Our inspection company surveys pipelines and power lines where no runway or vehicle track is near. Our workshop will build and repair its own aircraft, about 40 a year. We need an electric, unmanned fixed-wing drone that takes off and lands vertically from a small clearing and then flies along the route on its wing. It carries a small day and thermal camera of its own, plus changeable survey equipment.

The equipment stands on feet up to 310 mm long, which are strapped down; those up to 220 mm also have M4 holes, 110 × 120 mm apart about their middle. It uses 28 V at up to 3 A. The aircraft must use the packs we already own: 21.6 V, 22 Ah, 80 × 200 × 70 mm, 2 kg, 8 mΩ, 300 A continuous. Two people bring it by van, put it together on site, and may meet light rain.

| Need | Target or limit |
|---|---|
| Span | 3.4 m |
| Length; height on the ground | at most 2.1 m; 0.7 m |
| Longest piece in the van | at most 1.4 m |
| Survey equipment | 10 kg, 8 litres |
| Empty mass with pack | 11.2 kg |
| Take-off mass, legal limit | under 25 kg |
| Hover power at 21.2 kg | 3.4 kW |
| Cruise speed | 30 m/s |
| Route on one pack with 5 kg aboard, take-off and landing included | 20 km |
| Camera view | horizon to straight down, level in a 15° bank |
| Air temperature | −20 to +40 °C |
| Ground stop for all propellers, worked from outside their reach | within 3 s |
| Cost at 40 a year | €18,000 each; tooling at most €10,000 in all |

---

**A wing for the route, rotors for the clearing**

I start with the pack. It holds 21.6 V × 22 Ah = 475 Wh, of which I use 80 %, or 380 Wh. A plain multicopter at the permitted 3.4 kW flies for 6.7 minutes, which is 6 km at 15 m/s. The 20 km route therefore needs a wing, and hover must be short.

Hover power sets the rotor size. At 21.2 kg the weight is 208 N. Four 23-inch rotors sweep 1.05 m², so the ideal power is 1.9 kW, or about 3.4 kW from the pack at 55 % overall efficiency. With 15-inch rotors it would be half as much again.

Could the same rotors tilt and drive the cruise? A propeller of 7.5-inch pitch at 6,800 rpm advances 21.6 m/s, so it gives no useful thrust at 30 m/s. A coarser one would spoil the hover. I fix four lift rotors and add a pusher of 21 × 14 inches, whose pitch speed at 8,000 rpm is 47 m/s. A propeller on the nose would stand in the camera's view.

A pusher rules out a single central tail boom. Two tail booms 790 mm apart leave 370 − 265 = 105 mm beside its blade tips. The lift rotors stand on two more booms at 746 mm from the centreline. The rear ones' tips pass the tail booms by 746 − 289 − 420 = 37 mm, which is tight but lets the wing carry them well inboard; the booms' sway under load must be shown to leave room.

The wing has about 1.16 m² and a 12.5 % section. At 24.4 kg and 30 m/s it needs a lift coefficient of 239 N / (551 Pa × 1.16 m²) = 0.37, well short of stall.

Four bare legs of 16 mm tube would add 4 × 0.0036 m² × 1.1 × 551 Pa = 9 N of drag. Each therefore wears a bought foam sleeve, 20 mm thick and tapered over a chord of 57 mm. That leaves about 4 × 0.0045 m² × 0.3 × 551 Pa = 3 N, for 16 g in all.

**Holding 104 N at the end of a boom**

Each lift rotor can pull 104 N. Two on one side bend the main joiner by at most 208 N × 0.746 m = 155 N m. A carbon tube of 35.8 × 33.8 mm has a section modulus of 925 mm³, so it sees 168 MPa. A gust in cruise may bend it more; that case is still to be calculated against the tube's strength.

Twist is harder. A rear rotor acts 544 mm behind the main joiner: 57 N m. Thin nylon skins would buckle, so the inner wing's spar is a 38 × 36 mm carbon torque tube, which is also the joiner's socket. It sees 27 MPa in shear. A milled aluminium lever at its root passes the twist to the 15.9 mm rear joiner, 129 mm away, as 440 N.

The lift boom is a 30 × 27 mm carbon tube. Its weakest section is the lead slot between the wing saddles, where 44 N m gives about 110 MPa. Milled aluminium saddles clamp it, and spring pins stop it from turning.

Nylon and carbon grow differently. From +20 to −20 °C the nylon draws each torque tube inward by 746 mm × 40 K × 1.1e-4 = 3.3 mm. Each tube is therefore bonded only in the lift boom's two ribs and slides elsewhere, and its stop stands 5 mm clear of the joiner.

**Shells without moulds**

Moulded carbon skins would be lighter, but they need moulds for every left and right piece. The €10,000 tooling limit will not bear that at 40 a year. I use sintered PA12 shells on straight bought carbon tubes. Most flying surfaces have 0.8 mm skins, with stringers at 43 mm pitch in four panels of each wing. The fuselage is split at 150, 520 and 815 mm behind the nose, so that each length fits the printer. Flat trays and plates are laser-cut; the drive hub, its nut and the camera's lid are turned; clamps, levers and motor trays are milled. The price is mass, and I come back to it.

**What turns, and with what in hand**

*Lift rotors.* With 10 kg aboard and the balance point near 820 mm, each front rotor carries 239 N × 0.605 / 2 = 72 N, against 104 N. That asks about 87 A, and at 0.0227 N m/A this is 2.0 N m. The direct-drive motor is rated at 1.9 and peaks at 3. Its 8 mm shaft runs in two ball bearings. There is no reducer.

*Pusher.* Its motor gives 2 N m rated and 3.5 peak, and up to 115 N of static thrust. Its firewall sits behind the fuselage, so that thrust presses it onto its seat. Two 3 mm pins tie the propeller to its hub: held by friction alone, it would run on when the motor brakes, and loosen its nut.

*Control surfaces.* Even full dynamic pressure over a whole aileron makes only 0.7 N m at 30 m/s; the elevator and each ruddervator need 0.13. All five use the same geared servo of 1.5 N m rated and 2.5 peak. Equal 20 mm arms and horns make the linkages 1:1. The surfaces turn on 2 mm carbon rods in plastic bushes.

*Camera.* The tilt motor, 28 g at 30 mm from the roll axis, asks 0.008 N m of a roll motor rated at 0.025. Tilt has only the camera's unbalance to hold: 80 g at 5 mm would be 0.004 N m. A small ball bearing carries the far side.

**Power, leads and a stop that can be reached**

Hover at 24.4 kg draws about 200 A. The pack then makes 200² × 0.008 = 320 W of heat and warms nearly 10 K a minute, so I allow three to four minutes of hover a flight. A power board feeds five branches, each with its own 125 A fuse. Four lift controllers hang in pods under the wing; the fifth sits ahead of the pusher. Phase leads run inside the lift booms, supply leads through the wing's nose, and tail leads inside the tail booms. Floating connectors at the wing roots mate as the wings slide on, while the tubes carry the load.

A latched plug under the chin stops all propellers when it is pulled out; a screw-on M12 plug would first take eight turns. It is 724 mm from the nearest lift rotor's axis, so 435 mm outside its blades. The avionics stay alive.

**Putting it together, and apart again**

The fuselage shells are glued first; then come the gimbal, battery tray, equipment deck and pusher. The wing panels are glued together before their tubes go in, and the lift booms and pods hang below them. Each wing parts at 832 mm, since in one piece it would be 1,523 mm long with its lock tongue. On site the inner wings slide over the two joiners, the outer wings plug into the inner ones, and one screw locks each. The tail comes with its booms, which two screws hold. The battery lies under a hatch with four latches. The survey equipment sits on a carrier that hooks in from below, swings up until its two pegs find their holes, and takes four screws. Pod covers bare the controllers and their plugs.

**Against the brief**

- **Span, length, height:** met, at 3,400, 1,860 and about 602 mm.
- **Longest piece:** met; the fuselage with its propeller nut is 1,247 mm.
- **Survey equipment:** the room is met, with 319 mm between stops, 138 mm under the deck and some 200 mm of mean width, or 8.8 litres, less a little for the M12 plug under the deck. The 10 kg can be lifted with a thrust margin of 1.44, less on a low pack, but puts the front motors slightly over their continuous rating; to be tested, and stronger ones fitted unless the maker allows 2.0 N m for four minutes. Strapped feet of 310 mm fit; for those of 220 mm there are M4 inserts 110 × 120 mm apart. A converter gives 28 V at 3 A.
- **Pack:** its 80 × 200 mm fit the tray's 112 × 205, and hover's 200 A its 300. Question to the buyer: does it bear the 500 A I allow for a moment, or must the controllers' limits come down?
- **Empty mass:** missed. I estimate 14.4 kg with leads. At 21.2 kg the aircraft then carries 6.8 kg of equipment. Question to the buyer: accept this, or pay for moulds?
- **Take-off mass:** 24.4 kg with 10 kg aboard, under the limit by estimate; to be weighed.
- **Hover power:** just missed by estimate, and to be tested. The front rotors' larger share adds nearly 2 % to the 3.4 kW at 21.2 kg, and at 24.4 kg the power is about 4.3 kW. Mass or rotor losses must come down.
- **Cruise speed:** may be missed; to be tested. With the leg sleeves, drag summed part by part is 26 to 37 N near 30 m/s, which may ask 1.6 to 2.2 N m of the pusher, rated at 2. The drag cut that the route still needs would bring this to about 1.6 × 24 / 26 = 1.5 N m.
- **Route:** missed by estimate. At 19.4 kg, three minutes of hover take 150 Wh. The equipment's 84 W and some 36 W of avionics take 28 more in the 14 minutes of a full route, which leaves 202; at 65 % efficiency that gives 13 to 18 km. Drag must fall to 202 Wh × 3.6 kJ/Wh × 0.65 / 20 km = 24 N. Where the further 2 to 13 N can be saved has to be worked out, first at the lift motors and their stopped rotors.
- **Camera view:** met in level flight, with 20° up to 90° down and ±20° of roll. With the nose raised, the camera falls short of straight down by that angle, so its tilt must gain as much travel.
- **Temperature and rain:** to be tested. The sliding tubes have their room, but the hatch drains and is not sealed. In air of +40 °C, three minutes of hover at 24.4 kg bring the pack to about 70 °C. The pack's thermistor therefore plugs into the mission computer, which passes the reading to the flight controllers. They must yet be programmed to bar take-off if the reading is missing or if the planned hover would overheat the cells, at a cost in equipment. That cost has to be worked out, and so has how warm a pack must be to bear hover at −20 °C, where its resistance is several times higher.
- **Ground stop:** the place is met; the time is met by estimate, and to be tested. The holding circuits take up to 2 s to let go, and without a brake the pusher would still turn at nearly 30 % of its speed after 3 s. The controllers therefore brake all propellers from 0.3 s after the pull, by shorting the phases, so that nothing flows back into the pack. The pusher is the slowest: from 7,600 rpm the air alone brings it to 30 % in 0.0017 kg m² × 800 rad/s × 2.33 / 3.5 N m = 0.9 s. The 49 J then left go into its windings at some 150 W in 0.3 s. That makes 1.5 s, and the hold is set to 1.7 to 2 s to outlast it.
- **Cost:** not costed. Printed shells, straight tubes and shared servos serve it. Parts, labour and tooling must be priced against both limits.

Other weak spots remain. The wing's flutter speed is unknown. The power board's copper is unproven at the 300 A of a climbing transition. There is no second battery, and I have not provided for the loss of a lift rotor. The first two must be settled by calculation and ground test before any flight; hover needs a zone clear of people, whose radius has to be worked out for a rotor lost at the greatest hover height. The ground at risk if the pack fails in cruise must be found too.

**Open points**

The model below lacks the rest of the drag cut, the camera's further tilt and moulded skins.

- Release waits for the ground stop, take-off mass, hover power, pack heat and cold, rain, front motors, pusher torque, gust load, boom sway, flutter, copper, clear zone and ground at risk.
- It also waits for the drag cut, the camera's further tilt, the costing and the buyer's answers on mass and pack current.

design.py (build123d, millimetres) builds the pieces and their assembly, and ends with product, the parts list, where each made piece names the folder of its shop programs. Its other words: bodies: what moves as one, the first standing still; joins: how the copies of a body hold; joints: a tree, each at 0 in the pose drawn; loops: pins that close a linkage; cables: drawn only; order: each copy with the way it comes from, and how far; show: about six seconds of the product at work; carries: the load of its use; yearly: how many are made in a year; spec: the ratings, loads, sizes and flows of such a product; drives: what moves each axis; tools: tool points with their payload; balances: it walks, flies, swims or balances. Part 1 of 5:

FILE: design.py
"""Twin-boom lift-plus-cruise drone: four lift rotors, a pusher, five control surfaces and a two-axis nose camera.

x is the offset to the right of the centreline, a station is the distance behind the nose (-y), z is the height above the ground.
"""

import math
from bisect import bisect
from collections import namedtuple
from functools import cache
from itertools import accumulate

from build123d import *


SIDES = (1, -1)  # right, left

# Shells of sintered nylon
SKIN, WALL, RIB, LAND = 0.8, 1.0, 0.8, 1.5  # flying surfaces, covers and the forward body; the rest of the fuselage; ribs; frames and rims
BOOM_RIB, LIFT_RIB, ROOT_PLATE = 1.6, 2.5, 1.2  # ribs that carry a tail boom, a lift boom, and the joiners at the root
PLAY, SLIDE, SEAM = 0.2, 0.4, 0.8  # round what is glued into a printed seat, and what slides in one; width of a panel seam
PILOT, INSERT_LENGTH = 2.3, 6  # hole for a 2.9 thread-forming screw; heat-set inserts
CLEAR = {2: 2.4, 3: 3.4, 4: 4.5}  # clearance holes for metric screws

# Fuselage: station, half width, keel, crown, widest line, fullness above and below it
HULL = [(-7, 10, 295, 309, 302, 2.2, 2.2), (0, 25, 283, 320, 302, 2.2, 2.2), (14, 48, 265, 335, 302, 2.3, 2.3), (54, 77, 240, 357, 302, 2.5, 2.5),
        (100, 96, 221, 373, 302, 2.6, 2.7), (170, 115, 199, 391, 302, 2.7, 2.9), (298, 137, 171, 412, 302, 2.7, 3.1), (458, 150, 155, 423, 302, 2.7, 3.2),
        (570, 153, 152, 425, 302, 2.7, 3.2), (700, 147, 153, 422, 304, 2.7, 3.2), (815, 138, 160, 413, 310, 2.7, 3.2), (920, 128, 179, 399, 320, 2.7, 3.1),
        (1000, 118, 214, 384, 330, 2.7, 2.9), (1060, 104, 262, 368, 335, 2.7, 2.7), (1100, 87, 299, 358, 337, 2.7, 2.7), (1130, 68, 325, 351, 338, 2.7, 2.7)]
NOSE_JOINT, FRONT_JOINT, MID_JOINT, HULL_END = 150, 520, 815, 1130  # the joint in the middle keeps each body within the printer
RIM, FRAME_DEPTH = 11, 13  # width of the rims round openings and of the ring frames
NOTCH_HALF, NOTCH_END = 24.5, 62  # between the camera's cheeks
FLARE_DROP, FLARE_ANGLE = 14, 50  # below the camera's axis the notch flares, so that the rolled camera sees past the cheeks
LAP = 15  # the mid body's ends reach so far into its neighbours
NOSE_SCREWS = [(side * x, z) for side in SIDES for x, z in ((90, 322), (66, 243))]

HATCH_FRONT, HATCH_REAR, HATCH_SILL = 99, 642, 340
HATCH_JOINT = 310  # glued and filled
HATCH_CORNERS, HATCH_GAP, GASKET = (50, 90), 1.0, 1.5  # radii at the front and rear; room for the gasket, and its free thickness; it keeps the hatch from rattling, and the bay is ventilated, not sealed
GUTTER, GUTTER_FRONT = (6, 4), 560  # under the hatch's rear seam: its width, and its depth under the rim; the station at which it ends on each flank
SCUPPER = (6, 4)  # lets the gutter's water out through the flank: width and depth
# Four spring latches in the body's flanks bolt the hatch down by its tabs; each is bonded in with the hatch shut on shims, which sets the gasket's squeeze
LATCH_STATIONS, LATCH, LATCH_Z, LATCH_INSET = (NOSE_JOINT + 2, FRONT_JOINT + 2), (8, 28, 8), 329, 13  # front of each case; its size; the bolt's height, and its depth under the skin
BOLT, BOLT_THROW, KNOB, HATCH_TAB = 3, 8, 4, (9, 4)
INSET_STATION, INSET, INSET_FLOOR = 453, (64, 85, 14), 402  # antenna cover: width, length, corner radius
INSET_SCREWS = (INSET_STATION - 33, INSET_STATION + 33)
NAVIGATION = (48, 48, 12)  # receiver with its antenna
COVER_HALF, COVER_REAR, COVER_LEDGE = 97, 987, (388, 365)  # the ledge's height at the front and rear
BAR_STATION, BAR, BAR_SEAT, BAR_SCREW = 965, (100, 11, 3.04), 384, 44
VENT_X, VENT_STATION, VENT = 62, 1062, (21, 33)
LOUVRES = (1092, 1102, 1112)
SLOT_X, SLOT_STATIONS, SLOT_WIDTH = 183, (987, 1055), 9  # wells over the wing locks
BUTTON_STATION, BUTTON = 1068, (11, 1.5)  # the round boss behind each well: diameter and height

CARRIER_STATIONS, CARRIER_TOP, CARRIER_FLOOR = (585, 963), 225, 184  # the floor is the top of the rails; from there to the deck the bay holds nearly 14 litres
RAIL_X, RAIL_STATIONS, RAIL_SLOTS = 55, (599, 918), (685, 815)
RAIL_STOP, TIE_DOWNS = (4, 16), (745, 865)  # a stop at each end of the rails; M4 inserts, to which a shorter payload is bolted
CARRIER_FRAME, FLOOR_FRAME = (2, 22), (2, 11)  # thickness and depth of the frames between the screws, and of those under the tie-downs
CARRIER_SCREWS = (640, RAIL_STATIONS[1] + RAIL_STOP[0] + CARRIER_FRAME[0] / 2)  # the belly rises aft, so the rear frame stands behind the stops
CARRIER_HOOK, CARRIER_PEG, CARRIER_END_GAP = (50, 4.5, 3), (5, 878), 2  # the carrier hooks over the bay's front rim, and swings up onto two pegs: their diameter and station
TRAY_STATIONS, TRAY_HALF, TRAY_Z, PLY = (175, 575), 56, 232, 3  # battery tray
TRAY_BEAMS, TRAY_BEAM_DEPTH = (183, 358, 512), 22
TRAY_SCREWS = [(side * 50, station) for side in SIDES for station in TRAY_BEAMS]
BATTERY, BATTERY_FRONT = (80, 200, 70), 370  # six cells in series, 22 Ah
STRAPS, STRAP = (400, 478), (20, 1.5)
STOP_X, STOP = 22, (14, 4)  # the battery's end stops
FEED_X, FEED_STATION, FEED, FEED_POLES = 70, 425, (48, 36, 23), 22  # QS12 battery plug and socket: width, length and height of each; pitch of their poles
FEED_SCREW = (15, 26)  # the socket's tapped holes: each side of its middle, and behind its mouth
ARMING_X, ARMING_STATION, ARMING_Z, ARMING_PANEL, PANEL_NUT = -66, 205, 192, 3, 3  # arming socket under the chin, within reach from ahead of the rotors
LAMP_STATION, LAMP_Z, LAMP = 235, 185, (8, 16)  # beside it, a lamp that is lit while the motors are armed: diameter and length
RADIO, RADIO_STATION = (78, 46, 16), 290
COMPUTER, COMPUTER_STATION = (84, 54, 20), 225
UNIT_SCREW = 30  # radio and computer: tapped holes each side of the middle
ANTENNA_X, ANTENNA_STATION, ANTENNA_Z = 45, 300, 169
PITOT_STATION, PITOT_Z = 215, 184
LIDAR_STATION, LIDAR_Z, LIDAR = 425, 156, (35, 21, 14)

DECK_STATIONS, DECK_HALF, DECK_Z, DECK_SHEET, DECK_FLANGE = (587, 948), 84, 322, 1.21, 12  # equipment deck over the payload bay, a channel with its flanges up
DECK_TOP = DECK_Z + DECK_SHEET
DECK_BEAMS, DECK_SCREW_X, BEAM_Z = (690, 941), 74, 343  # the deck hangs on posts under two beams, whose knees rise to the hull's shoulders
DECK_SCREWS = [(side * DECK_SCREW_X, station) for side in SIDES for station in DECK_BEAMS]
STANDOFF, BOARD, BOARD_EDGE = 8, 1.6, 4.5  # the last: from a board's edges to its screws
BOARD_Z = DECK_Z + STANDOFF
# Power board: its plugs and its front stud stand under the forward hatch
POWER_BOARD, POWER_STATION = (158, 92), 635
BRANCH_PLUG, BRANCH_STATION, BRANCH_PITCH, BRANCH_DRILL = (27, 14, 28), 631, 12, 6.2  # mated upright plugs with 6 mm contacts
BRANCHES = {name: 47 - 28 * k for k, name in enumerate(("front right", "rear right", "rear left", "front left", "pusher"))}
STUDS, STUD, STUD_PITCH = ((69, 653), (50, 598)), (16, 16, 17), 2.54  # plus and minus from the battery
STUD_PINS, STUD_DRILL = 6, 1.5  # rows and columns
POWER_SOCKETS = {"arming": (-58, 39), "feed": (-48, -37), "boost": (-25, -37)}  # from the board's middle
# Regulator board: it lies under the rear cover; the sockets that lie flat along its edges are plugged before the deck goes in
REGULATOR_BOARD, REGULATOR_STATION = (140, 72), 896
SOCKETS = {"inlet": (-48, 23), "controller 1": (-30, 32), "controller 2": (0, 32), "controller 3": (30, 32), "right wing": (63, 0), "left wing": (-63, 0),
           "nose": (-45, -31), "navigation": (15, -31), "pusher": (40, -32)}
BOOST, BOOST_X, BOOST_STATION, BOOST_SCREW = (30, 46, 13), 18, 708, 16  # it lies across the deck
ESC, ESC_SCREW = (34, 70, 16), 24  # motor controller, and its tapped holes each side of the middle
ESC_PLUGS = {"supply": ((22, 12), 14), "phase": ((26, 12), 12), "bus": ((12, 10), 8)}  # its keyed plugs, one at each end and on each flank: section and length
SUPPLY_POLES = 10  # their pitch
PUSHER_ESC_STATION, PUSHER_ESC_Z = 1030, 262  # across the fuselage's tail, in the cooling air
CONTROLLER, CONTROLLER_PITCH, CONTROLLER_STATION = (38, 54, 15), 41, 768
DAMPER, DAMPER_SPREAD = (8, 12), (67, 29)  # rubber mounts: diameter of their ends, and height; under the controllers' tray
BULB = (15, 1.2, 3.5)  # the tray's mounts are hollow, so that it swings at about 25 Hz, far under the rotors' 65 to 110: diameter, wall and height of the waist
PAYLOAD_SOCKET = (62, 708)
MAIN_LEAD, BRANCH_LEAD, REAR_PHASE = 10, 6, 5  # silicone leads of 25, 8 and 6 mm2; the last for the rear motors, which carry two fifths of the weight
PHASE_PITCH = BRANCH_LEAD + 0.2

# Wing: offset, leading edge, trailing edge
WING = [(218, 708, 1085), (1350, 752, 1085)]
TIP = [(1310, 750.5, 1085), (1350, 752, 1085), (1425, 768, 1086), (1524, 805, 1095), (1620, 870, 1107), (1672, 944, 1114), (1692, 1006, 1116), (1700, 1072, 1117)]
# Root fillet: offset, leading edge, trailing edge, thickness
FILLET = [(60, 600, 1128, 66), (72, 596, 1127, 70), (100, 590, 1116, 72), (130, 596, 1103, 62), (148, 618, 1095, 55), (160, 653, 1090, 52), (175, 678, 1086, 50),
          (195, 697, 1085, 48), (218, 708, 1085, 47)]
THICKNESS, CAMBER, INCIDENCE, TRAILING_Z, TRAILING_EDGE = 0.125, 0.025, 2, 336, 1.2
ROOT_RIB, ROOT, BAND, OUTER_JOINT, TIP_SEAM, AILERON_END, HALF_SPAN = 189, 218, (357, 433), 832, 1280, 1425, 1700
INNER_SPLIT, OUTER_SPLIT = 660, 1056  # glued and filled, like the joints at the root rib and the aileron's end
Spar = namedtuple("Spar", "station z d bore reach")
MAIN_JOINER, REAR_JOINER = Spar(836, 352.5, 35.8, 33.8, (-400, 400)), Spar(965, 348, 15.9, 13.9, (-430, 430))
# The inner wing's spar is a torque tube, and the main joiner's socket. It is bonded into the lift boom's ribs, and a lever at its root bears on the rear joiner;
#   tube and lever slide in the other ribs, so that the nylon can grow with the heat
TORQUE_TUBE, TUBE_BOND = MAIN_JOINER._replace(d=38, bore=36, reach=(221, 829)), 20
LEVER_THICK, LEVER_HUB, LEVER_EYE, LEVER_FLOAT = 4, (42, 14), (26, 16), 3  # the hub's diameter and length; the eye's diameter and bore; room each way along the span
LEVER_WINDOW, LEVER_HOLES, LEVER_CHAMFER = (36, 19, 3.5), [(33, 18), (94, 15), (111, 12)], 0.5  # round the signal plug; lightening holes: distance from the hub, and diameter; the eye's lead-in
MAIN_SPAR, REAR_SPAR = MAIN_JOINER._replace(d=27, bore=25.4, reach=(700, 1432)), REAR_JOINER._replace(d=14, bore=12, reach=(770, 990))  # of the outer wing
SPAR_BUSH, SPAR_BUSHES = 12, (700, 817)  # two rings on the outer spar slide into the torque tube: their length and offsets
JOINER_STOP = (30, 6, 5)  # a ring bonded in each torque tube keeps the main joiner from creeping out of the other wing: bore, length, and the gap into which the nylon shrinks in frost
JOINERS = (MAIN_JOINER, REAR_JOINER)
JOINER_BOSS, JOINER_SCREW = 9, 10  # a nylon thumb screw under the rear cover keeps each joiner centred: its boss over the tube, and its length
COLLAR = 8  # length of a rib's seat on a spar
POWER_WAY, SIGNAL_WAY, TAIL_SIGNAL_WAY, WAY_HEIGHT = (779, 809), (862, 903), (862, 892), 11  # slots for the leads in the booms' ribs
LOCK_STATION, LOCK_Z, TONGUE = 1000, (341, 349), 14  # tongues that lock the wings on
OUTER_LOCK_X = 816
STRINGERS, STRINGER = (793, 836, 879, 922, 965, 1008), 4.5  # inside both skins, from rib to rib: stations and depth
COMPASS, COMPASS_X, COMPASS_STATION, COMPASS_Z = (26, 22, 8), 1225, 900, 331  # one in each outer wing, far from the motors' leads
POWER_PLUG, POWER_PLUG_STATION, POWER_PLUG_DEPTH, POWER_POLES = (52, 16), 786, 24, 12  # self-mating at the wing root; the last is the pitch of its four poles
SIGNAL_PLUG, SIGNAL_PLUG_STATION = (28, 12), 900
PLUG_Z, PLUG_DEPTH = 351, 14
FLOAT, LEAD_IN = 0.9, 1  # a self-mating socket's contacts float so far each way, and its housing leaves the plug that room, so that the spars alone carry the wing

# Control surfaces and their servos
HINGE_STATION, HINGE_Z, HINGE_GAP, HINGE_ROD = 1034, 341.6, 7.6, 2  # the gap runs from the hinge axis to the web ahead of it
AILERON = [(834, 6.6, 79, -7), (1422, 6.2, 52, -5.6)]  # offset, nose radius, chord, height of the trailing edge
AILERON_LUGS, AILERON_HORN, AILERON_LINK = (846, 1040, 1264, 1410), 960, 120
LUG_WIDTH, LUG_D, LUG_PLAY = 6, 7, (0.3, 2)  # play each side: of the lug nearest the horn, which alone locates the surface, and of the others
HINGE_BUSH, HORN_BUSH, BUSH_PLAY, BUSH_SEAT = (3.5, 3), 4.5, 0.04, 0.1  # plain bearings in lugs, knuckles and horns, bonded with their rod in them; play on the rod; room for the glue
SERVO_X, SERVO_Y, SERVO_THICK = (-37, -4), (-9, 27), 15  # case, from the arm and the output axis
SERVO_LUGS = [(-20, -14), (-20, 32)]
ARM, ARM_THICK, WIRE, WIRE_BEND, WIRE_RUN, WIRE_END = 20, 2.5, 3, 4.5, 7.2, -4  # arms and horns are alike, so the linkage is 1:1
KEEPER, SERVO_SHELF = (8, 0.9), 1.4  # push-on ring; the cover's thickness under each screw
SERVO_COVER, SERVO_COVER_CENTRE, SERVO_COVER_Z = (48, 62), (-17, 9), -12.5

# Tail booms and tail
TAIL_X, TAIL_Z, TAIL_BOOM, TAIL_BOOM_STATIONS = 395, 366, (50, 40, 8, 0.75), (1130, 1575)  # width, height, corner radius, wall
SPIGOT, SPIGOT_WALL = 60, 1.6
# Boom fairing and tail socket: station, width on top, width below, bottom, top, corner radius
FAIRING = [(866, 8, 10, 358, 375, 3), (880, 26, 32, 354, 381, 6), (910, 42, 52, 348, 388, 8), (960, 48, 64, 342, 394, 8), (1035, 48, 66, 338, 398, 8),
           (1085, 49, 58, 339, 392, 8), (1130, 50, 50, 346, 386, 8)]
SOCKET = [(1575, 50, 50, 346, 386, 8), (1690, 50, 50, 346, 386, 12), (1760, 42, 42, 349, 383, 13), (1800, 27, 27, 355, 377, 9), (1814, 12, 12, 361, 371, 4)]
PILLARS = [(905, 375), (1010, 359)]  # station and height of the fairing's seats
PILLAR, PILLAR_SLOT = 11, 12.2  # diameter; the front pillar locates the fairing, and the rear one clocks it in a slot of this length
TAIL_WAY_X, TAIL_WAY_Z = 13, 380  # the tail's lead passes the fairing's posts so far from its middle, and so high
WEB_HOLES = (6, 8)  # a cross web ties each post to the fairing's flanks; its holes let the powder out, and the lead through the rear one
TAIL_LEADING, TAIL_CHORD, TAIL_THICKNESS = 1665, 188, 0.13
TAIL_FLAT, TAIL_BEND, TAIL_SWEEP = 155, 30, 11.2
TAIL_TOP, TAIL_SLOPE = 590, 45
ELEVATOR_STATION, ELEVATOR_HALF, ELEVATOR_LUGS, ELEVATOR_HORN = 1814, 150, (-60, 70), 16
FIN_HINGE, RUDDERVATOR, RUDDERVATOR_LUGS, RUDDERVATOR_HORN = 1808, (10, 249), (60, 205), 225  # along the hinge from the upper end
FIN_SPAN, TAIL_LINK, TAIL_NOSE = 305, 58, 6.0
ELEVATOR_ROD, RUDDERVATOR_ROD = (-158, 180), (-29, 255)  # each hinge rod stands out of the tailplane's bend, where pliers can draw it
ROD_END_GAP = 2  # a ruddervator's rod is glued so far short of its bore's floor, since the fin shrinks in frost
TAIL_PEGS, TAIL_PEG, PEG_SLOT = (1700, 1770), 6, 7.4  # stations and diameter; the front peg locates each fin, and the rear one clocks it in a slot of this length
FIN_BLEND, FIN_BEAD = ((374, 1622, 383), 42, 9), ((372, 1799, 385), 13, 4.5)  # the blend at each fin's root and the bead on its trailing edge: middle, half length, radius
COIL = (14, 48, 5)  # of the tail's lead in its boom: radius, pitch and turns
# Blister: distance behind the servo's output, half width, bottom, top, widest line, fullness
BLISTER = [(-27, 2, -2, 2, 0, 2, 2), (-22, 8, -9, 9, 0, 2.2, 2.2), (-12, 11.5, -14, 14, 0, 2.5, 2.5), (2, 12, -15, 15, 0, 2.6, 2.6), (18, 10, -13, 13, 0, 2.5, 2.5),
           (32, 6, -7, 7, 0, 2.2, 2.2), (39, 2, -2, 2, 0, 2, 2)]
BLISTER_X, BLISTER_Z = 2, 12.5
BLISTER_SCREW, BLISTER_PEG = (-2, 26, 3.2), 23.5  # offset, distance behind the output and height of the seat; distance ahead of it

# Lift booms, pods and rotors
LIFT_X, LIFT_STATIONS, LIFT_Z, LIFT_BOOM, BOOM_OVERHANG = 746, (455, 1380), 308, (30, 27), 41
CLAMP_HALF, CLAMP_THICK, CLAMP_SCREW, CLAMP_GAP, SADDLE_HIGH, CAP_EAR, CAP_RADIUS = 22, 7, 18.5, 0.5, 18, 11, 17.5
WING_SADDLES, MOTOR_SADDLES = (757, 940), (-36, 52)  # stations; distances from a motor toward the wing
DISH_D, DISH_THICK, DISH_FLOOR, DISH_RIM, DISH_NECK, DISH_BORE = 90, 6, 3, 2, 58, 12
DISH_Z = LIFT_Z + SADDLE_HIGH
BOOM_SLOTS, MOTOR_SLOT, BOOM_SLOT, EDGING = (672, 916), 33, (19, 24), 0.8  # where the phase leads enter the boom, and leave it by each motor; rubber lines each slot
SADDLE_PIN = (3, 5)  # keeps the boom from turning in its saddle
LEG, LEG_ENDS, LEG_OFFSET, LEG_SOCKET = (16, 1), (8, 290), -8, (24, 34)  # legs stand under the motors
LEG_SLEEVE, SLEEVE_WALL, SLEEVE_TAPER = (28, 255), 2, 11  # the streamlined sleeve's ends, its wall beside the leg, and the slope of its flanks in degrees
POD = [(648, 5, 277, 285, 281, 2, 2), (654, 19, 265, 296, 281, 2, 2), (670, 35, 252, 307, 281, 2.1, 2.1), (705, 50, 240, 318, 281, 2.2, 2.3), (750, 53, 236, 322, 281, 2.3, 2.4),
       (830, 51, 237, 324, 282, 2.3, 2.4), (900, 45, 245, 322, 284, 2.3, 2.4), (960, 34, 259, 315, 287, 2.2, 2.2), (1005, 17, 277, 303, 289, 2, 2), (1025, 5, 286, 294, 290, 2, 2)]
POD_NECK, POD_NECK_HALF, POD_TOP = (746, 951), 27.5, 329.5
POD_SCREWS = [(side * 33, station) for side in SIDES for station in (795, 885)]
POD_ESCS, POD_ESC_Z, POD_BRIDGE = (718, 870), 274, (1.2, 10)  # the controllers hang under bridges in the pod's upper half: thickness and depth
POD_OPENING, POD_SILL, POD_CORNERS, POD_RIM = (660, 975), 278, (10, 10), 4  # the pod's belly is a cover, which bares the controllers and all their plugs
POD_COVER_SCREWS = [(side * x, station) for side in SIDES for x, station in ((44, 718), (33, 930))]
DROP_X, DROP_STATIONS = LIFT_X - 21, (769, 808)  # where the leads leave the wing for the pod

Motor = namedtuple("Motor", "d length teeth poles base_d circle bearing shaft")
LIFT_MOTOR = Motor(80, 41, 18, 24, 44, 32, (22, 7), (-1, 49))  # shaft: its ends, from the mounting face
PUSHER_MOTOR = Motor(50, 62, 12, 14, 40, 30, (19, 6), (-30, 62))
SHAFT = 8
MOTOR_Z = DISH_Z + DISH_FLOOR
PROP_Z, PROP_HUB, PROP_SCREW, PROP_PLATE = MOTOR_Z + LIFT_MOTOR.shaft[1], (32, 10), 10, 1.9
# Blades: radius, chord, how far the chord's middle leads, pitch angle, thickness, rise
LIFT_BLADE = [(10, 22, 0, 0, 9, 0), (42, 19, 0, 12, 7, 0), (70, 33, 1, 20, 5.5, 0.5), (105, 45, 2, 16, 4.5, 1.5), (170, 38, 1, 10, 3.5, 4), (235, 29, 0, 7, 2.5, 7), (289, 17, 0, 6, 1.5, 9)]
PUSHER_BLADE = [(8, 18, 0, 20, 13, 0), (40, 18, 0, 35, 9, 0), (80, 30, 0, 33, 6, 0), (120, 36, 0, 25, 4.5, 0), (190, 30, 0, 17, 3, 0), (245, 19, 0, 13, 2, 0), (265, 9, 0, 12, 1.2, 0)]

# Pusher
PUSHER_Z, NACELLE_D, NACELLE_FRONT = 338, 58, 1040
FIREWALL, FIREWALL_SCREWS = 3.04, [(side * 48, z) for side in SIDES for z in (-5, 5)]
PHASE_X, GUARD = 41, (28.4, (1056, 1119))  # the motor's leads run forward outside a wall that keeps them off the bell: its offset and stations
HUB_STATION, HUB_FLANGE, HUB_NECK, HUB_STUD, HUB_BORE = 1141, (48, 4), (22, 25), (8, 30), 21  # diameter and length of each step
HUB_PIN, HUB_PIN_Z = 3, 10  # a spring pin through hub and shaft carries torque and thrust
DRIVE_PIN, DRIVE_PIN_X = 12, 7.5  # two more, half in the hub and half in the propeller, keep braking from loosening the nut: length and offset
HUB_PILOT, HUB_THREAD, PUSHER_HUB = (7.8, 22), 20, (30, 16)
SPINNER, SPINNER_THREAD, SPINNER_PILOT, SPINNER_HOLE = (22, 54), 17, (6.8, 21), (4, 30)

# Camera gimbal
CAMERA_STATION, CAMERA_Z, CAMERA_RADIUS, CAMERA_HALF, CAMERA_FACE = 34, 302, 27, 23, 24
CAMERA_MODULE, LENSES = (36, 30, 26), [(-9, 14), (9, 11)]  # lenses: offset and diameter
GIMBAL_MOTOR, GIMBAL_SCREWS = (28, 14), (9.5, 6)  # diameter and length; tapped holes in base and bell
YOKE_THICK, YOKE_BASE, IDLER_X, GIMBAL_SPACER = 3, 5, -26, 40
GIMBAL_PLATE, GIMBAL_DAMPERS = 1.9, [(side * 34, z) for side in SIDES for z in (-26, 26)]
GIMBAL_STATION = NOSE_JOINT - GIMBAL_SPACER - DAMPER[1] - GIMBAL_PLATE
YOKE_BACK = GIMBAL_STATION - GIMBAL_MOTOR[1]


# ---------------------------------------------------------------- forms

def at(x, station, z):
    return Vector(x, -station, z)


def box(xs, ys, zs):
    low, high = Vector(min(xs), min(ys), min(zs)), Vector(max(xs), max(ys), max(zs))
    return Solid.make_box(*(high - low), Plane(low))


def block(xs=(-2000, 2000), stations=(-100, 2000), zs=(0, 700)):
    return box(xs, [-station for station in stations], zs)


def rod(start, end, d):
    way = Vector(end) - Vector(start)
    return Solid.make_cylinder(d / 2, way.length, Plane(start, z_dir=way))


def post(x, station, zs, d):
    return rod(at(x, station, zs[0]), at(x, station, zs[1]), d)


def about(middle, size):
    return middle - size / 2, middle + size / 2


def cut(*tools):
    add(tools, mode=Mode.SUBTRACT)


def common(shape, other):
    return Compound(shape.intersect(other).solids())


def rounded(corners, radius):
    outline = Wire.make_polygon(corners)
    return Face(outline).fillet_2d(radius, outline.vertices()).outer_wire()


def pad(x, station, size, radius, zs):
    """An upright prism with round corners."""
    (x0, x1), (s0, s1) = about(x, size[0]), about(station, size[1])
    return Solid.extrude(Face(rounded([at(x0, s0, zs[0]), at(x0, s1, zs[0]), at(x1, s1, zs[0]), at(x1, s0, zs[0])], radius)), (0, 0, zs[1] - zs[0]))


def spindle(middle, half, radius):
    """A smooth pointed body along the airflow."""
    centre = at(*middle)
    ends = [centre + Vector(0, way * half, 0) for way in SIDES]
    outline = Wire([Edge.make_three_point_arc(ends[0], centre + Vector(radius, 0, 0), ends[1]), Edge.make_line(*ends[::-1])])
    return Solid.revolve(Face(outline), 360, Axis(centre, (0, 1, 0)))


def insert_hole(place, way, size):
    """For a heat-set insert whose face lies at place and looks along way."""
    return rod(place, Vector(place) - Vector(way) * (INSERT_LENGTH + 1.5), size + 1)


def hollow(body, room):
    """The body less a room that lies within it and opens into its flat faces."""
    flat = lambda shape: [face for face in shape.faces() if face.geom_type == GeomType.PLANE or face.is_planar]
    walls, ends = list(room.faces()) + list(body.faces()), flat(room)
    for face in flat(body):
        plane = Plane(face)
        mouths = [end for end in ends if abs(plane.to_local_coords(end.center()).Z) < 1e-4 and abs(end.normal_at().dot(plane.z_dir)) > 0.9999 and face.is_inside(end.outer_wire() @ 0)]
        if mouths:
            walls = [wall for wall in walls if wall not in (face, *mouths)] + list(face.cut(*mouths).faces())
    return Solid(Shell(walls))


def mirrored(right):
    with BuildPart() as left:
        add(right)
        mirror(about=Plane.YZ, mode=Mode.REPLACE)
    return left.part


def turned_to_fit(part, turn):
    """A piece that goes into the printer only at a slant."""
    with BuildPart() as piece:
        add(turn * part)
    return piece.part


def faired(rows, t):
    """The row at t, on curves that pass through the given rows and never overshoot them."""
    last = len(rows) - 1
    k = min(max(bisect([row[0] for row in rows], t) - 1, 0), last - 1)
    step = rows[k + 1][0] - rows[k][0]
    u = (t - rows[k][0]) / step

    def slope(i, j):
        p, q = ((rows[n + 1][j] - rows[n][j]) / (rows[n + 1][0] - rows[n][0]) for n in (max(i - 1, 0), min(i, last - 1)))
        return 2 * p * q / (p + q) if p * q > 0 else 0

    return [(1 - u) ** 2 * ((1 + 2 * u) * rows[k][j] + u * step * slope(k, j)) + u * u * ((3 - 2 * u) * rows[k + 1][j] - (1 - u) * step * slope(k + 1, j)) for j in range(1, len(rows[0]))]


def spaced(rows, start, end, step):
    """Places for the sections of a loft, at even steps along its outline."""
    fine = [start + (end - start) * k / 400 for k in range(401)]
    run = [0, *accumulate(math.hypot(b - a, faired(rows, b)[0] - faired(rows, a)[0]) for a, b in zip(fine, fine[1:]))]
    count = math.ceil(run[-1] / step)
    return [fine[bisect(run, run[-1] * k / count) - 1] for k in range(count)] + [end]


def oval_points(rows, station):
    half, keel, crown, widest, above, below = faired(rows, station)
    points = []
    for k in range(32):
        across, up = math.sin(k * math.pi / 16), -math.cos(k * math.pi / 16)
        full, high = (above, crown - widest) if up > 0 else (below, widest - keel)
        reach = (abs(across) ** full + abs(up) ** full) ** (-1 / full)
        points.append(at(half * reach * across, station, widest + high * reach * up))
    return points


def oval_section(rows, station, wall):
    here, ahead, behind = (oval_points(rows, station + shift) for shift in (0, -0.5, 0.5))
    points = []
    for k, point in enumerate(here):
        along = (here[(k + 1) % 32] - here[k - 1]).normalized()
        outward = Vector(along.Z, 0, -along.X)
        points.append(point - outward * wall * math.hypot(1, (behind[k] - ahead[k]).dot(outward)))
    return Wire([Edge.make_spline(points, periodic=True, parameters=list(range(33)))])


def oval(rows, start, end, wall=0, step=25):
    """A streamlined body between two stations, or what lies a wall inside it."""
    return Solid.make_loft([oval_section(rows, station, wall) for station in spaced(rows, start, end, step)])


@cache
def hull(start, end, wall=0):
    return oval(HULL, start, end, wall, 12 if start < 50 or end > 1100 else 30)


def hull_half_width(station, z):
    half, keel, crown, widest, above, below = faired(HULL, station)
    full, high = (above, crown - widest) if z > widest else (below, widest - keel)
    return half * (1 - (abs(z - widest) / high) ** full) ** (1 / full)


def side_opening(stations, sill, beyond, radii, grow=0):
    """Cuts across the fuselage from a sill to beyond its top or bottom, with round corners at the sill."""
    up = math.copysign(1, beyond - sill)
    front, rear, sill, (a, b) = stations[0] - grow, stations[1] + grow, sill - up * grow, (radius + grow for radius in radii)
    lean = 1 - math.sqrt(0.5)
    point = lambda station, rise: at(-250, station, sill + up * rise)
    far = abs(beyond - sill)
    edges = [Edge.make_three_point_arc(point(front, a), point(front + a * lean, a * lean), point(front + a, 0)), Edge.make_line(point(front + a, 0), point(rear - b, 0)),
             Edge.make_three_point_arc(point(rear - b, 0), point(rear - b * lean, b * lean), point(rear, b)),
             *Wire.make_polygon([point(rear, b), point(rear, far), point(front, far), point(front, a)], close=False).edges()]
    return Solid.extrude(Face(Wire(edges)), (500, 0, 0))


def hatch_opening(grow=0):
    return side_opening((HATCH_FRONT, HATCH_REAR), HATCH_SILL, 500, HATCH_CORNERS, grow)


def bay_opening(grow=0):
    return side_opening(CARRIER_STATIONS, CARRIER_TOP, 100, (25, 20), grow)


Foil = namedtuple("Foil", "leading trailing thick camber z incidence")
TAIL_FOIL = Foil(TAIL_LEADING, TAIL_LEADING + TAIL_CHORD, TAIL_THICKNESS * TAIL_CHORD, 0, 0, 0)


def wing_foil(x):
    if x < ROOT:
        leading, trailing, thick = faired(FILLET, x)
        return Foil(leading, trailing, thick, CAMBER * (WING[0][2] - WING[0][1]), TRAILING_Z, INCIDENCE)
    leading, trailing = faired(WING if x <= WING[1][0] else TIP, x)
    return Foil(leading, trailing, THICKNESS * (trailing - leading), CAMBER * (trailing - leading), TRAILING_Z, INCIDENCE)


def foil_heights(foil, station):
    """Lower and upper surface of a NACA four-digit section."""
    u = max((station - foil.leading) / (foil.trailing - foil.leading), 0)
    half = 5 * foil.thick * (0.2969 * math.sqrt(u) - 0.126 * u - 0.3516 * u ** 2 + 0.2843 * u ** 3 - 0.1036 * u ** 4) + u * TRAILING_EDGE / 2
    mean = foil.z + (foil.trailing - station) * math.tan(math.radians(foil.incidence)) + 4 * foil.camber * u * (1 - u)
    return mean - half, mean + half


def foil_section(foil, place, wall=0, sweep=0):
    """The section, or what lies a wall inside it; place turns a station and a height into a point."""
    end, chord = foil.trailing, foil.trailing - foil.leading
    while wall > 0 and (heights := foil_heights(foil, end))[1] - heights[0] < 2 * wall + 0.8:
        end -= 0.1
    outline = lambda t: Vector(station := foil.leading + (end - foil.leading) * (1 - math.cos(t * math.pi / 2)), foil_heights(foil, station)[t > 0])
    points = []
    for k in range(-16, 17):
        here, along = outline(k / 16), (outline(min(k / 16 + 0.002, 1)) - outline(max(k / 16 - 0.002, -1))).normalized()
        setback = wall * (math.hypot(1, sweep) - 1) * (1 - (here.X - foil.leading) / chord) ** 4
        points.append(place(here.X + wall * along.Y + setback, here.Y - wall * along.X))
    return Wire([Edge.make_spline(points, parameters=list(range(33))), Edge.make_line(points[-1], points[0])])


@cache
def wing(start, end, wall=0):
    """The wing between two offsets, or what lies a wall inside it."""
    offsets = spaced(FILLET, start, end, 12) if start < ROOT else spaced(TIP, start, end, 25) if end > WING[1][0] else (start, end)
    sweep = lambda x: wing_foil(x + 0.5).leading - wing_foil(x - 0.5).leading if not ROOT <= x <= WING[1][0] else 0
    return Solid.make_loft([foil_section(wing_foil(x), lambda station, z: at(x, station, z), wall, sweep(x)) for x in offsets])


def rib_window(foil, stations, place, way):
    """A lightening hole that leaves a flange along each skin; cables pass through it."""
    (front_low, front_high), (rear_low, rear_high) = (foil_heights(foil, station) for station in stations)
    flange = min(4.5, (rear_high - rear_low) / 4)
    corners = [place(stations[0], front_low + flange), place(stations[1], rear_low + flange), place(stations[1], rear_high - flange), place(stations[0], front_high - flange)]
    return Solid.extrude(Face(rounded(corners, 0.35 * (min(front_high - front_low, rear_high - rear_low) - 2 * flange))), way)


def boom_body(rows, start, end, wall=0):
    """A body of rounded four-sided sections on the line of the right tail boom."""
    sections = []
    for station in spaced(rows, start, end, 25):
        top_width, width, bottom, top, radius = faired(rows, station)
        side = wall * math.hypot(1, (faired(rows, station + 0.5)[1] - faired(rows, station - 0.5)[1]) / 2)
        corners = [at(TAIL_X + way * (across / 2 - side), station, z) for way, across, z in ((-1, width, bottom + wall), (1, width, bottom + wall), (1, top_width, top - wall), (-1, top_width, top - wall))]
        sections.append(rounded(corners, radius - side))
    return Solid.make_loft(sections)


def boom_prism(stations, inset):
    width, height, radius, _ = TAIL_BOOM
    (x0, x1), (z0, z1) = about(TAIL_X, width - 2 * inset), about(TAIL_Z, height - 2 * inset)
    return Solid.extrude(Face(rounded([at(x, stations[0], z) for x, z in ((x0, z0), (x1, z0), (x1, z1), (x0, z1))], radius - inset)), at(0, stations[1] - stations[0], 0))


# The sloping tail panel's own frame: x along its hinge and down toward the boom, z out of its upper face
FIN_ACROSS = Vector(math.cos(math.radians(TAIL_SLOPE)), 0, -math.sin(math.radians(TAIL_SLOPE)))
FIN_NORMAL = Vector(-FIN_ACROSS.Z, 0, FIN_ACROSS.X)
FIN_TOP = Vector(TAIL_FLAT, 0, TAIL_TOP - TAIL_BEND) + FIN_NORMAL * TAIL_BEND
FIN_SWEPT = FIN_ACROSS + Vector(0, math.tan(math.radians(TAIL_SWEEP)), 0)
FIN = Plane(FIN_TOP + at(0, FIN_HINGE, 0), x_dir=FIN_SWEPT, z_dir=FIN_NORMAL)


def fin_point(span, station, height=0):
    """A point of the right panel, span from its upper end; the station is that of the upper end's section."""
    return FIN_TOP + FIN_SWEPT * span + at(0, station, 0) + FIN_NORMAL * height


def fin(start, end, wall=0):
    return Solid.make_loft([foil_section(TAIL_FOIL, lambda station, height: FIN.to_local_coords(fin_point(span, station, height)), wall) for span in (start, end)])


def tail_section(x, wall):
    """Of the level panel, from the middle of the elevator's hinge."""
    return foil_section(TAIL_FOIL, lambda station, height: at(x, station - ELEVATOR_STATION, height), wall)


def tailplane(start, end, wall=0):
    return Solid.make_loft([tail_section(x, wall) for x in (start, end)])


def tail_bend(angle, wall=0):
    return Solid.make_loft([tail_section(TAIL_FLAT, wall).rotate(Axis((TAIL_FLAT, 0, -TAIL_BEND), (0, 1, 0)), angle * k / 6) for k in range(7)])


def end_to_end(*bodies):
    """One solid of bodies that meet in whole faces."""
    faces = [face for body in bodies for face in body.faces()]
    middles = [face.center(CenterOf.BOUNDING_BOX) for face in faces]
    return Solid(Shell([face for face, middle in zip(faces, middles) if sum((middle - other).length < 1e-3 for other in middles) == 1]))


# ---------------------------------------------------------------- fuselage
# Each body is its outer form less a room; frames, rims, beams and bosses are what the room leaves standing.

def frame(station, thick=LAND, depth=FRAME_DEPTH):
    opening = Solid.extrude(Face(oval_section(HULL, station, depth)), at(0, thick, 0))
    return block(about(0, 500), (station, station + thick)).cut(opening)


def rim(opening, grows, start, end):
    """A flat flange that follows the edge of an opening."""
    return common(opening(grows[1]).cut(opening(grows[0])), block(stations=(start, end))).cut(hull(start - 1, end + 1, RIM))


def latch_line(front):
    """For the latch that starts at this station: the offset of its bolt, and the station of the hatch's tab."""
    tab = front + LATCH[1] + 1 + HATCH_TAB[1] / 2
    return round(hull_half_width(tab, HATCH_SILL)) - LATCH_INSET, tab


def latch_seats(front):
    """A shelf that each latch pulls against, between a frame and a web: what stands, and the ways for the knob and the tab."""
    (x, tab), rear, top = latch_line(front), front + LATCH[1], LATCH_Z + LATCH[2] / 2 + 0.1
    seat = block((x - LATCH[0] / 2, 200), (front - 1, rear), (top, top + 2.5)).fuse(block((x - LATCH[0] / 2, 200), (rear - 2, rear), (top, HATCH_SILL + 1)), block((x + LATCH[0] / 2 + 0.1, 200), (rear - 2, rear), (LATCH_Z - 14, top)))
    knob = Solid.extrude(Face(rounded([at(x, rear + a, LATCH_Z + b) for a, b in ((-5.5, -2.5), (-5.5, 2.5), (-10.5 - BOLT_THROW, 2.5), (-10.5 - BOLT_THROW, -2.5))], 2.4)), (30, 0, 0))
    return both_sides(seat), [*both_sides(knob), *both_sides(block(about(x, HATCH_TAB[0] + 1), about(tab, HATCH_TAB[1] + 1.6), (LATCH_Z + 5, HATCH_SILL + 2)))]


def carrier_screw_x(station):
    return round(hull_half_width(station, CARRIER_TOP)) - RIM


def lap(joint, way, wall):
    """The mid body's tongue, which is glued inside the skin of the next body; way: 1 aft, -1 forward."""
    stations = sorted((joint - way * LAND / 2, joint + way * LAP))
    return hollow(hull(*stations, wall + PLAY / 2), hull(*stations, wall + PLAY / 2 + WALL))


def carrier_peg():
    return round(hull_half_width(CARRIER_PEG[1], CARRIER_TOP)) - 6, CARRIER_PEG[1]


def screw_well(x, station, seat):
    """For an M3 screw from below, whose head bears at the height seat."""
    return post(x, station, (200, seat), 6.8).fuse(post(x, station, (seat - 1, seat + 8), CLEAR[3]))


def cross_beam(station, zs, face):
    """A T section from wall to wall, with its flange at the height face."""
    flange = (face, face + math.copysign(LAND, sum(zs) / 2 - face))
    return block(about(0, 400), about(station, LAND), zs).fuse(block(about(0, 400), about(station, 12), flange))


def make_nose_cap():
    tip, swing = HULL[0][0], CAMERA_RADIUS - 1  # the cheeks' inner walls leave the gimbal room to roll
    gimbal = rod(at(-50, CAMERA_STATION, CAMERA_Z), at(50, CAMERA_STATION, CAMERA_Z), 2 * swing).fuse(block(stations=(CAMERA_STATION, 100), zs=about(CAMERA_Z, 2 * swing)))
    spread = 70 * math.tan(math.radians(FLARE_ANGLE))
    flare = Face(Wire.make_polygon([at(x, NOTCH_END, CAMERA_Z - FLARE_DROP - drop) for x, drop in ((NOTCH_HALF, 0), (NOTCH_HALF + spread, 70), (-NOTCH_HALF - spread, 70), (-NOTCH_HALF, 0))]))
    with BuildPart() as room:
        add(hull(tip + 3, NOSE_JOINT, WALL))
        cut(rim(hatch_opening, (-1, LAND), HATCH_FRONT - 6, NOSE_JOINT - 1), frame(NOSE_JOINT - LAND, depth=7),
            *[block((side * (NOTCH_HALF - 1), side * (NOTCH_HALF + 2)), (-20, NOTCH_END - 10)).cut(gimbal) for side in SIDES],
            # Lips stiffen the end of the notch
            common(pad(0, NOTCH_END - 50, (2 * NOTCH_HALF + 4, 104), 12, (CAMERA_Z + 47, 400)), block(stations=(NOTCH_END - 13, 100))),
            common(frame(NOTCH_END - 0.5, 2, 6), block(zs=(200, CAMERA_Z - FLARE_DROP))),
            *[block((x - math.copysign(4.5, x), 2 * x), (NOSE_JOINT - 9, NOSE_JOINT + 1), about(z, 9)) for x, z in NOSE_SCREWS])
    with BuildPart() as cap:
        add(hollow(hull(tip, NOSE_JOINT), room.part))
        cut(hatch_opening(), pad(0, NOTCH_END - 50, (2 * NOTCH_HALF, 100), 10, (200, 400)), Solid.extrude(flare, (0, 100, 0)), *[insert_hole(at(x, NOSE_JOINT, z), at(0, 1, 0), 3) for x, z in NOSE_SCREWS])
    return cap.part


def make_front_body():
    seats = [*[post(side * ANTENNA_X, ANTENNA_STATION, (ANTENNA_Z, ANTENNA_Z + 6), 15) for side in SIDES], pad(0, PITOT_STATION, (11, 25), 5, (PITOT_Z, PITOT_Z + 14)),
             pad(0, LIDAR_STATION, (LIDAR[0] + 4, LIDAR[1] + 4), 3, (LIDAR_Z - 2, LIDAR_Z + 8)), post(ARMING_X, ARMING_STATION, (ARMING_Z, ARMING_Z + 14), 21),
             post(ARMING_X, LAMP_STATION, (LAMP_Z, LAMP_Z + 10), LAMP[0] + 4)]  # in the belly
    shelves, latch_ways = latch_seats(LATCH_STATIONS[0])
    with BuildPart() as room:
        add(hull(NOSE_JOINT + LAND, FRONT_JOINT, SKIN))
        cut(rim(hatch_opening, (-1, LAND), NOSE_JOINT, FRONT_JOINT + 1), frame(TRAY_BEAMS[1] - LAND / 2),
            *shelves, *[cross_beam(station, (TRAY_Z - TRAY_BEAM_DEPTH, TRAY_Z), TRAY_Z) for station in TRAY_BEAMS], *[post(x, station, (TRAY_Z - 10, TRAY_Z), 8) for x, station in TRAY_SCREWS],
            # The battery's end stops
            *[block(about(side * STOP_X, STOP[0]), (BATTERY_FRONT - STOP[1], BATTERY_FRONT), (TRAY_Z - 6, TRAY_Z + 18)) for side in SIDES],
            *[block(about(side * STOP_X, STOP[0]), (TRAY_BEAMS[1], BATTERY_FRONT), (TRAY_Z - 6, TRAY_Z)) for side in SIDES])
    with BuildPart() as body:
        add(hollow(hull(NOSE_JOINT, FRONT_JOINT), room.part))
        add(seats)
        # Bulkhead: windows for cooling air and cables, holes for the nose cap and the gimbal
        with BuildSketch(Plane.XZ.offset(NOSE_JOINT)):
            with Locations((0, CAMERA_Z - 12)):
                RectangleRounded(40, 70, 12)
                with GridLocations(128, 0, 2, 1):
                    RectangleRounded(34, 50, 12)
            with Locations(*NOSE_SCREWS, *[(x, CAMERA_Z + z) for x, z in GIMBAL_DAMPERS]):
                Circle(CLEAR[3] / 2)
        extrude(amount=LAND, mode=Mode.SUBTRACT)
        cut(hatch_opening(), *latch_ways, *[post(x, station, (TRAY_Z - 8.5, TRAY_Z), PILOT) for x, station in TRAY_SCREWS],
            *[post(side * ANTENNA_X, ANTENNA_STATION, (100, 200), 6.4) for side in SIDES], pad(0, PITOT_STATION, (6 + PLAY, 20 + PLAY), 3, (100, 210)),
            pad(0, LIDAR_STATION, (LIDAR[0] + PLAY, LIDAR[1] + PLAY), 1, (LIDAR_Z, 200)), pad(0, LIDAR_STATION, (LIDAR[0] - 5, LIDAR[1] - 5), 4, (100, LIDAR_Z + 1)),
            post(ARMING_X, ARMING_STATION, (100, 210), 12.4), post(ARMING_X, ARMING_STATION, (ARMING_Z + ARMING_PANEL, 220), 17), post(ARMING_X, LAMP_STATION, (100, 210), LAMP[0] + PLAY))
    return body.part


def nacelle(wall=0):
    return rod(at(0, NACELLE_FRONT, PUSHER_Z), at(0, HULL_END, PUSHER_Z), NACELLE_D - 2 * wall)


@cache
def centre_form():
    """The fuselage from the battery bay aft, with wing fillets and motor nacelle."""
    fillet = wing(FILLET[0][0], ROOT_RIB)
    return hull(FRONT_JOINT, HULL_END).fuse(fillet, fillet.mirror(Plane.YZ), nacelle())


@cache
def fillet_room():
    return wing(FILLET[1][0], ROOT_RIB - WALL, 1.15 * WALL).cut(hull(FRONT_JOINT, HULL_END)).solids().sort_by(SortBy.VOLUME)[-1]


def both_sides(shape):
    return [shape, shape.mirror(Plane.YZ)]


def root_passages(station, size):
    """The way for each wing's leads through the fuselage wall and the root plate."""
    (s0, s1), (z0, z1) = about(station, size[0]), about(PLUG_Z, size[1])
    return both_sides(Solid.extrude(Face(rounded([at(110, s, z) for s, z in ((s0, z0), (s1, z0), (s1, z1), (s0, z1))], 5)), (ROOT_RIB - 109, 0, 0)))


def bay_fittings(carrier, deck):
    """Bosses for the payload carrier, and a beam with knees and posts for the equipment deck: what stands, and the holes for their inserts."""
    x = carrier_screw_x(carrier)
    standing = [*both_sides(block((x - 5.5, 200), about(carrier, 11), (CARRIER_TOP - 1, CARRIER_TOP + 10))), cross_beam(deck, (BEAM_Z, BEAM_Z + 10), BEAM_Z),
                *both_sides(block((DECK_SCREW_X, 200), about(deck, LAND), (BEAM_Z, 500))), *both_sides(post(DECK_SCREW_X, deck, (DECK_TOP, BEAM_Z + 10), 9))]
    return standing, [*both_sides(insert_hole(at(x, carrier, CARRIER_TOP), (0, 0, -1), 4)), *both_sides(insert_hole(at(DECK_SCREW_X, deck, DECK_TOP), (0, 0, -1), 3))]


def gutter():
    """A channel that reaches forward under the hatch's rear seam, from the crown down to the sill on each side; the hatch's rim drips into it."""
    width, depth = GUTTER
    inside = lambda wall, past: hull(GUTTER_FRONT - past, HATCH_REAR + 6 + past, wall)
    channel = common(hatch_opening(LAND).cut(hatch_opening(-width - WALL)), inside(RIM - 1, 0)).cut(inside(RIM + depth + WALL, 1))
    trough = hatch_opening().cut(hatch_opening(-width), block(stations=(0, GUTTER_FRONT + 2))).cut(inside(RIM + depth, 1))
    return channel.cut(trough).cut(hatch_opening().cut(inside(RIM + 1, 1)))


def scuppers():
    """At the gutter's two ends: what stands under the sill, and the way out."""
    station = GUTTER_FRONT + 3 + SCUPPER[0] / 2
    x = round(hull_half_width(station, HATCH_SILL)) - RIM - GUTTER[1]
    return (both_sides(block((x - 0.5, 200), about(station, SCUPPER[0] + 2 * WALL), (HATCH_SILL - SCUPPER[1] - WALL, HATCH_SILL + 3))),
            both_sides(block((x + 1.5, 200), about(station, SCUPPER[0]), (HATCH_SILL - SCUPPER[1], HATCH_SILL + 3))))

def make_mid_body():
    fore = block(stations=(0, MID_JOINT))
    standing, holes = bay_fittings(CARRIER_SCREWS[0], DECK_BEAMS[0])
    shelves, latch_ways = latch_seats(LATCH_STATIONS[1])
    spouts, drains = scuppers()
    with BuildPart() as room:
        add(hull(FRONT_JOINT, MID_JOINT, WALL))
        cut(frame(FRONT_JOINT), frame(MID_JOINT - LAND), rim(hatch_opening, (-1, LAND), FRONT_JOINT + 1, HATCH_REAR + 6),
            rim(bay_opening, (-1, LAND), CARRIER_STATIONS[0] - 6, MID_JOINT - 1), *standing, *shelves, *spouts)
    with BuildPart() as body:
        add(hollow(common(centre_form(), fore), Compound([room.part, *both_sides(common(fillet_room(), fore))])))
        # The laps stop short of the battery tray's beam, the openings' rims and the main joiner's sleeve
        add(lap(FRONT_JOINT, -1, SKIN))
        cut(*[block(stations=(0, FRONT_JOINT), zs=zs) for zs in ((TRAY_Z - TRAY_BEAM_DEPTH - 2, TRAY_Z + 2), (HATCH_SILL - 2, 500))])
        add(lap(MID_JOINT, 1, WALL).cut(block(zs=(0, CARRIER_TOP + 2)), block(about(0, 2 * COVER_HALF + 6), zs=(300, 500)),
                                       block(stations=(MID_JOINT + 1, 900), zs=about(MAIN_JOINER.z, MAIN_JOINER.d + 4))))
        cut(hatch_opening(), bay_opening(), *holes, *latch_ways, *root_passages(POWER_PLUG_STATION, (POWER_PLUG[0] - 4, 20)))
        add(gutter())
        cut(*drains)
    return body.part


def sloping(stations, heights):
    """All that lies above the plane through two heights at two stations."""
    slope = (heights[1] - heights[0]) / (stations[1] - stations[0])
    ends = [(station, heights[0] + slope * (station - stations[0])) for station in (stations[0] - 60, stations[1] + 60)]
    return Solid.extrude(Face(Wire.make_polygon([at(-250, *corner) for corner in (*ends, (ends[1][0], 500), (ends[0][0], 500))])), (500, 0, 0))


def cover_well(grow, sink=0):
    """The rear cover's outline, down to its ledge; its front corners lie ahead of the body's joint."""
    outline = pad(0, (MID_JOINT - 40 + COVER_REAR) / 2, (2 * (COVER_HALF + grow), COVER_REAR - MID_JOINT + 40 + 2 * grow), 12 + grow, (300, 490))
    return common(outline, sloping((MID_JOINT, COVER_REAR), [z - sink for z in COVER_LEDGE]))


def make_rear_body():
    aft = block(stations=(MID_JOINT, 1200))
    standing, holes = bay_fittings(CARRIER_SCREWS[1], DECK_BEAMS[1])
    sleeves = [spar_rod(spar, about(0, 2 * ROOT), SLIDE + 2 * RIB) for spar in JOINERS]  # the joiners slide out for transport
    button_z = foil_heights(wing_foil(SLOT_X), BUTTON_STATION)[1]
    # Wing locks: a socket for each tongue, under a well
    lock = block((SLOT_X - 7.5, ROOT), (SLOT_STATIONS[0] - 1.5, SLOT_STATIONS[1] + 1.5))
    slot = common(pad(SLOT_X, sum(SLOT_STATIONS) / 2, (SLOT_WIDTH, SLOT_STATIONS[1] - SLOT_STATIONS[0]), 4, (300, 400)), sloping(SLOT_STATIONS, (354, 340.5)))
    keyway = slot.fuse(tongue((SLOT_X - 6.5, ROOT), PLAY), post(SLOT_X, LOCK_STATION, (LOCK_Z[1] + 2, 400), 8.4), post(SLOT_X, LOCK_STATION, (LOCK_Z[1], 400), CLEAR[4]))
    with BuildPart() as room:
        add([hull(MID_JOINT, HULL_END - LAND, WALL), nacelle(LAND)])
        cut(frame(COVER_REAR + 8), rim(bay_opening, (-1, LAND), MID_JOINT - 1, CARRIER_STATIONS[1] + 6), cover_well(WALL, LAND).cut(cover_well(-8, 5)), *standing, *sleeves,
            block((GUARD[0], GUARD[0] + WALL), GUARD[1], (PUSHER_Z - 120, 400)), *both_sides(post(ESC_SCREW, PUSHER_ESC_STATION, (200, PUSHER_ESC_Z), 10)),
            *both_sides(block(about(FIREWALL_SCREWS[0][0], 9), (HULL_END - 10, HULL_END + 1), about(PUSHER_Z, 20))))  # seats of the firewall
    with BuildPart() as body:
        add(hollow(common(centre_form(), aft), Compound([room.part, *both_sides(common(fillet_room(), aft).cut(lock, *sleeves))])))
        cut(cover_well(0), bay_opening(), *holes, *both_sides(keyway), *root_passages(SIGNAL_PLUG_STATION, (50, 18)),
            # Cooling air leaves by two vents and the louvres behind them
            *both_sides(pad(VENT_X, VENT_STATION, VENT, 3, (PUSHER_Z + 8, 400))), *[pad(side * (VENT_X - 11), station, (34, 2.5), 1, (PUSHER_Z + 6, 400)) for side in SIDES for station in LOUVRES],
            *[insert_hole(at(x, HULL_END, PUSHER_Z + z), at(0, 1, 0), 3) for x, z in FIREWALL_SCREWS],
            block((NACELLE_D / 2 - 10, PHASE_X + 1), (HULL_END - LAND - 0.5, HULL_END + 1), about(PUSHER_Z, 3 * PHASE_PITCH + 1)),  # the motor's leads go in by this notch, which the firewall covers
            *both_sides(screw_well(ESC_SCREW, PUSHER_ESC_STATION, PUSHER_ESC_Z - 3)),
            *both_sides(block(*[about(middle, CARRIER_PEG[0] + 2 * SLIDE) for middle in carrier_peg()], (CARRIER_TOP - 1, CARRIER_TOP + 4))))
        add(both_sides(post(BAR_SCREW, BAR_STATION, (REAR_JOINER.z + 3, BAR_SEAT - 2), 9)))
        button = post(SLOT_X, BUTTON_STATION, (button_z - 1.5, button_z + BUTTON[1]), BUTTON[0])
        add(both_sides(button.fillet(1, button.edges().sort_by(Axis.Z)[-1:])))
        for spar in JOINERS:
            top = spar.z + spar.d / 2 + JOINER_BOSS
            add(post(0, spar.station, (spar.z, top), 10))
            cut(insert_hole(at(0, spar.station, top), (0, 0, 1), 4), post(0, spar.station, (spar.z, top), CLEAR[4]))
        cut(*both_sides(insert_hole(at(BAR_SCREW, BAR_STATION, BAR_SEAT - 2), (0, 0, 1), 3)), *[spar_rod(spar, about(0, 2 * ROOT), SLIDE) for spar in JOINERS])
    return body.part


def hatch_section(start, end, *standing):
    """A length of the forward hatch, with its rim and an arch at its joint and its seam."""
    with BuildPart() as room:
        add(hull(start, end, SKIN))
        cut(rim(hatch_opening, (-HATCH_GAP - 1.2, 0), start - 1, end + 1), *[frame(station, 1.2, 7) for station in (start, end - 1.2) if HATCH_FRONT < station < HATCH_REAR], *standing)
    return common(hollow(hull(start, end), room.part), hatch_opening(-HATCH_GAP))


def hatch_tabs(front):
    """For a pair of latches: the arch with its knees, and the two tabs, whose eyes bear on the bolts from below."""
    x, tab = latch_line(front)
    (x0, x1), stations, bottom, eye = about(x, HATCH_TAB[0]), about(tab, HATCH_TAB[1]), LATCH_Z - 7.5, LATCH_Z - BOLT / 2
    blank = block((x0, x1), stations, (bottom, HATCH_SILL + 3))
    way = Solid.extrude(Face(rounded([at(x + a, tab - 5, eye + b) for a, b in ((-2.3, 0), (2.3, 0), (2.3, BOLT + 1), (-2.3, BOLT + 1))], BOLT / 2)), at(0, 10, 0))
    return [frame(tab - LAND / 2), *both_sides(block((x0, 200), stations, (HATCH_SILL, 500)))], both_sides(blank.chamfer(1.2, None, blank.faces().sort_by(Axis.Z)[0].edges()).cut(way))


def make_hatch_nose():
    arch, tabs = hatch_tabs(LATCH_STATIONS[0])
    with BuildPart() as hatch:
        add(hatch_section(HATCH_FRONT - 6, HATCH_JOINT, *arch))
        add(tabs)
    return hatch.part


def inset_prism(grow, bottom=INSET_FLOOR):
    return pad(0, INSET_STATION, (INSET[0] + 2 * grow, INSET[1] + 2 * grow), INSET[2] + grow, (bottom, 500))


def make_hatch_tail():
    arch, tabs = hatch_tabs(LATCH_STATIONS[1])
    seam = FRONT_JOINT - SEAM
    with BuildPart() as hatch:
        add(hatch_section(HATCH_JOINT, seam, inset_prism(WALL + SEAM, INSET_FLOOR - LAND)))  # with the well for the navigation antenna
        floor = Solid.extrude(Face(oval_section(HULL, seam, 1.5), [oval_section(HULL, seam, 6)]), at(0, SEAM, 0))
        add([common(floor, hatch_opening(-HATCH_GAP)), hatch_section(FRONT_JOINT, HATCH_REAR + 6, *arch)])
        add(tabs)
        cut(inset_prism(SEAM), post(0, INSET_STATION, (380, INSET_FLOOR), 12), *[post(0, station, (380, INSET_FLOOR), CLEAR[3]) for station in INSET_SCREWS])
    return hatch.part


def make_antenna_cover():
    span = about(INSET_STATION, 100)
    room = common(inset_prism(-1.2), hull(*span, 1.8)).cut(*[post(0, station, (300, 500), 7) for station in INSET_SCREWS])
    with BuildPart() as cover:
        add(hollow(common(inset_prism(0), hull(*span, 0.6)), room))
        cut(*[post(0, station, (INSET_FLOOR, INSET_FLOOR + 10), PILOT) for station in INSET_SCREWS])
    return cover.part


def gasket_outline():
    """Front, middle and rear point of the outer and of the inner edge."""
    stations = (NOSE_JOINT + 10, 350, HATCH_REAR - HATCH_CORNERS[1] - 12)
    return [[(round(hull_half_width(station, HATCH_SILL) - inset), -station) for station in stations] for inset in (2.5, 7.5)]


def make_hatch_gasket():
    outer, inner = gasket_outline()
    with BuildPart() as gasket:
        with BuildSketch():
            with BuildLine():
                ThreePointArc(outer)
                ThreePointArc(inner)
                Line(outer[0], inner[0])
                Line(outer[2], inner[2])
            make_face()
        extrude(amount=GASKET / 2, both=True)
    return gasket.part
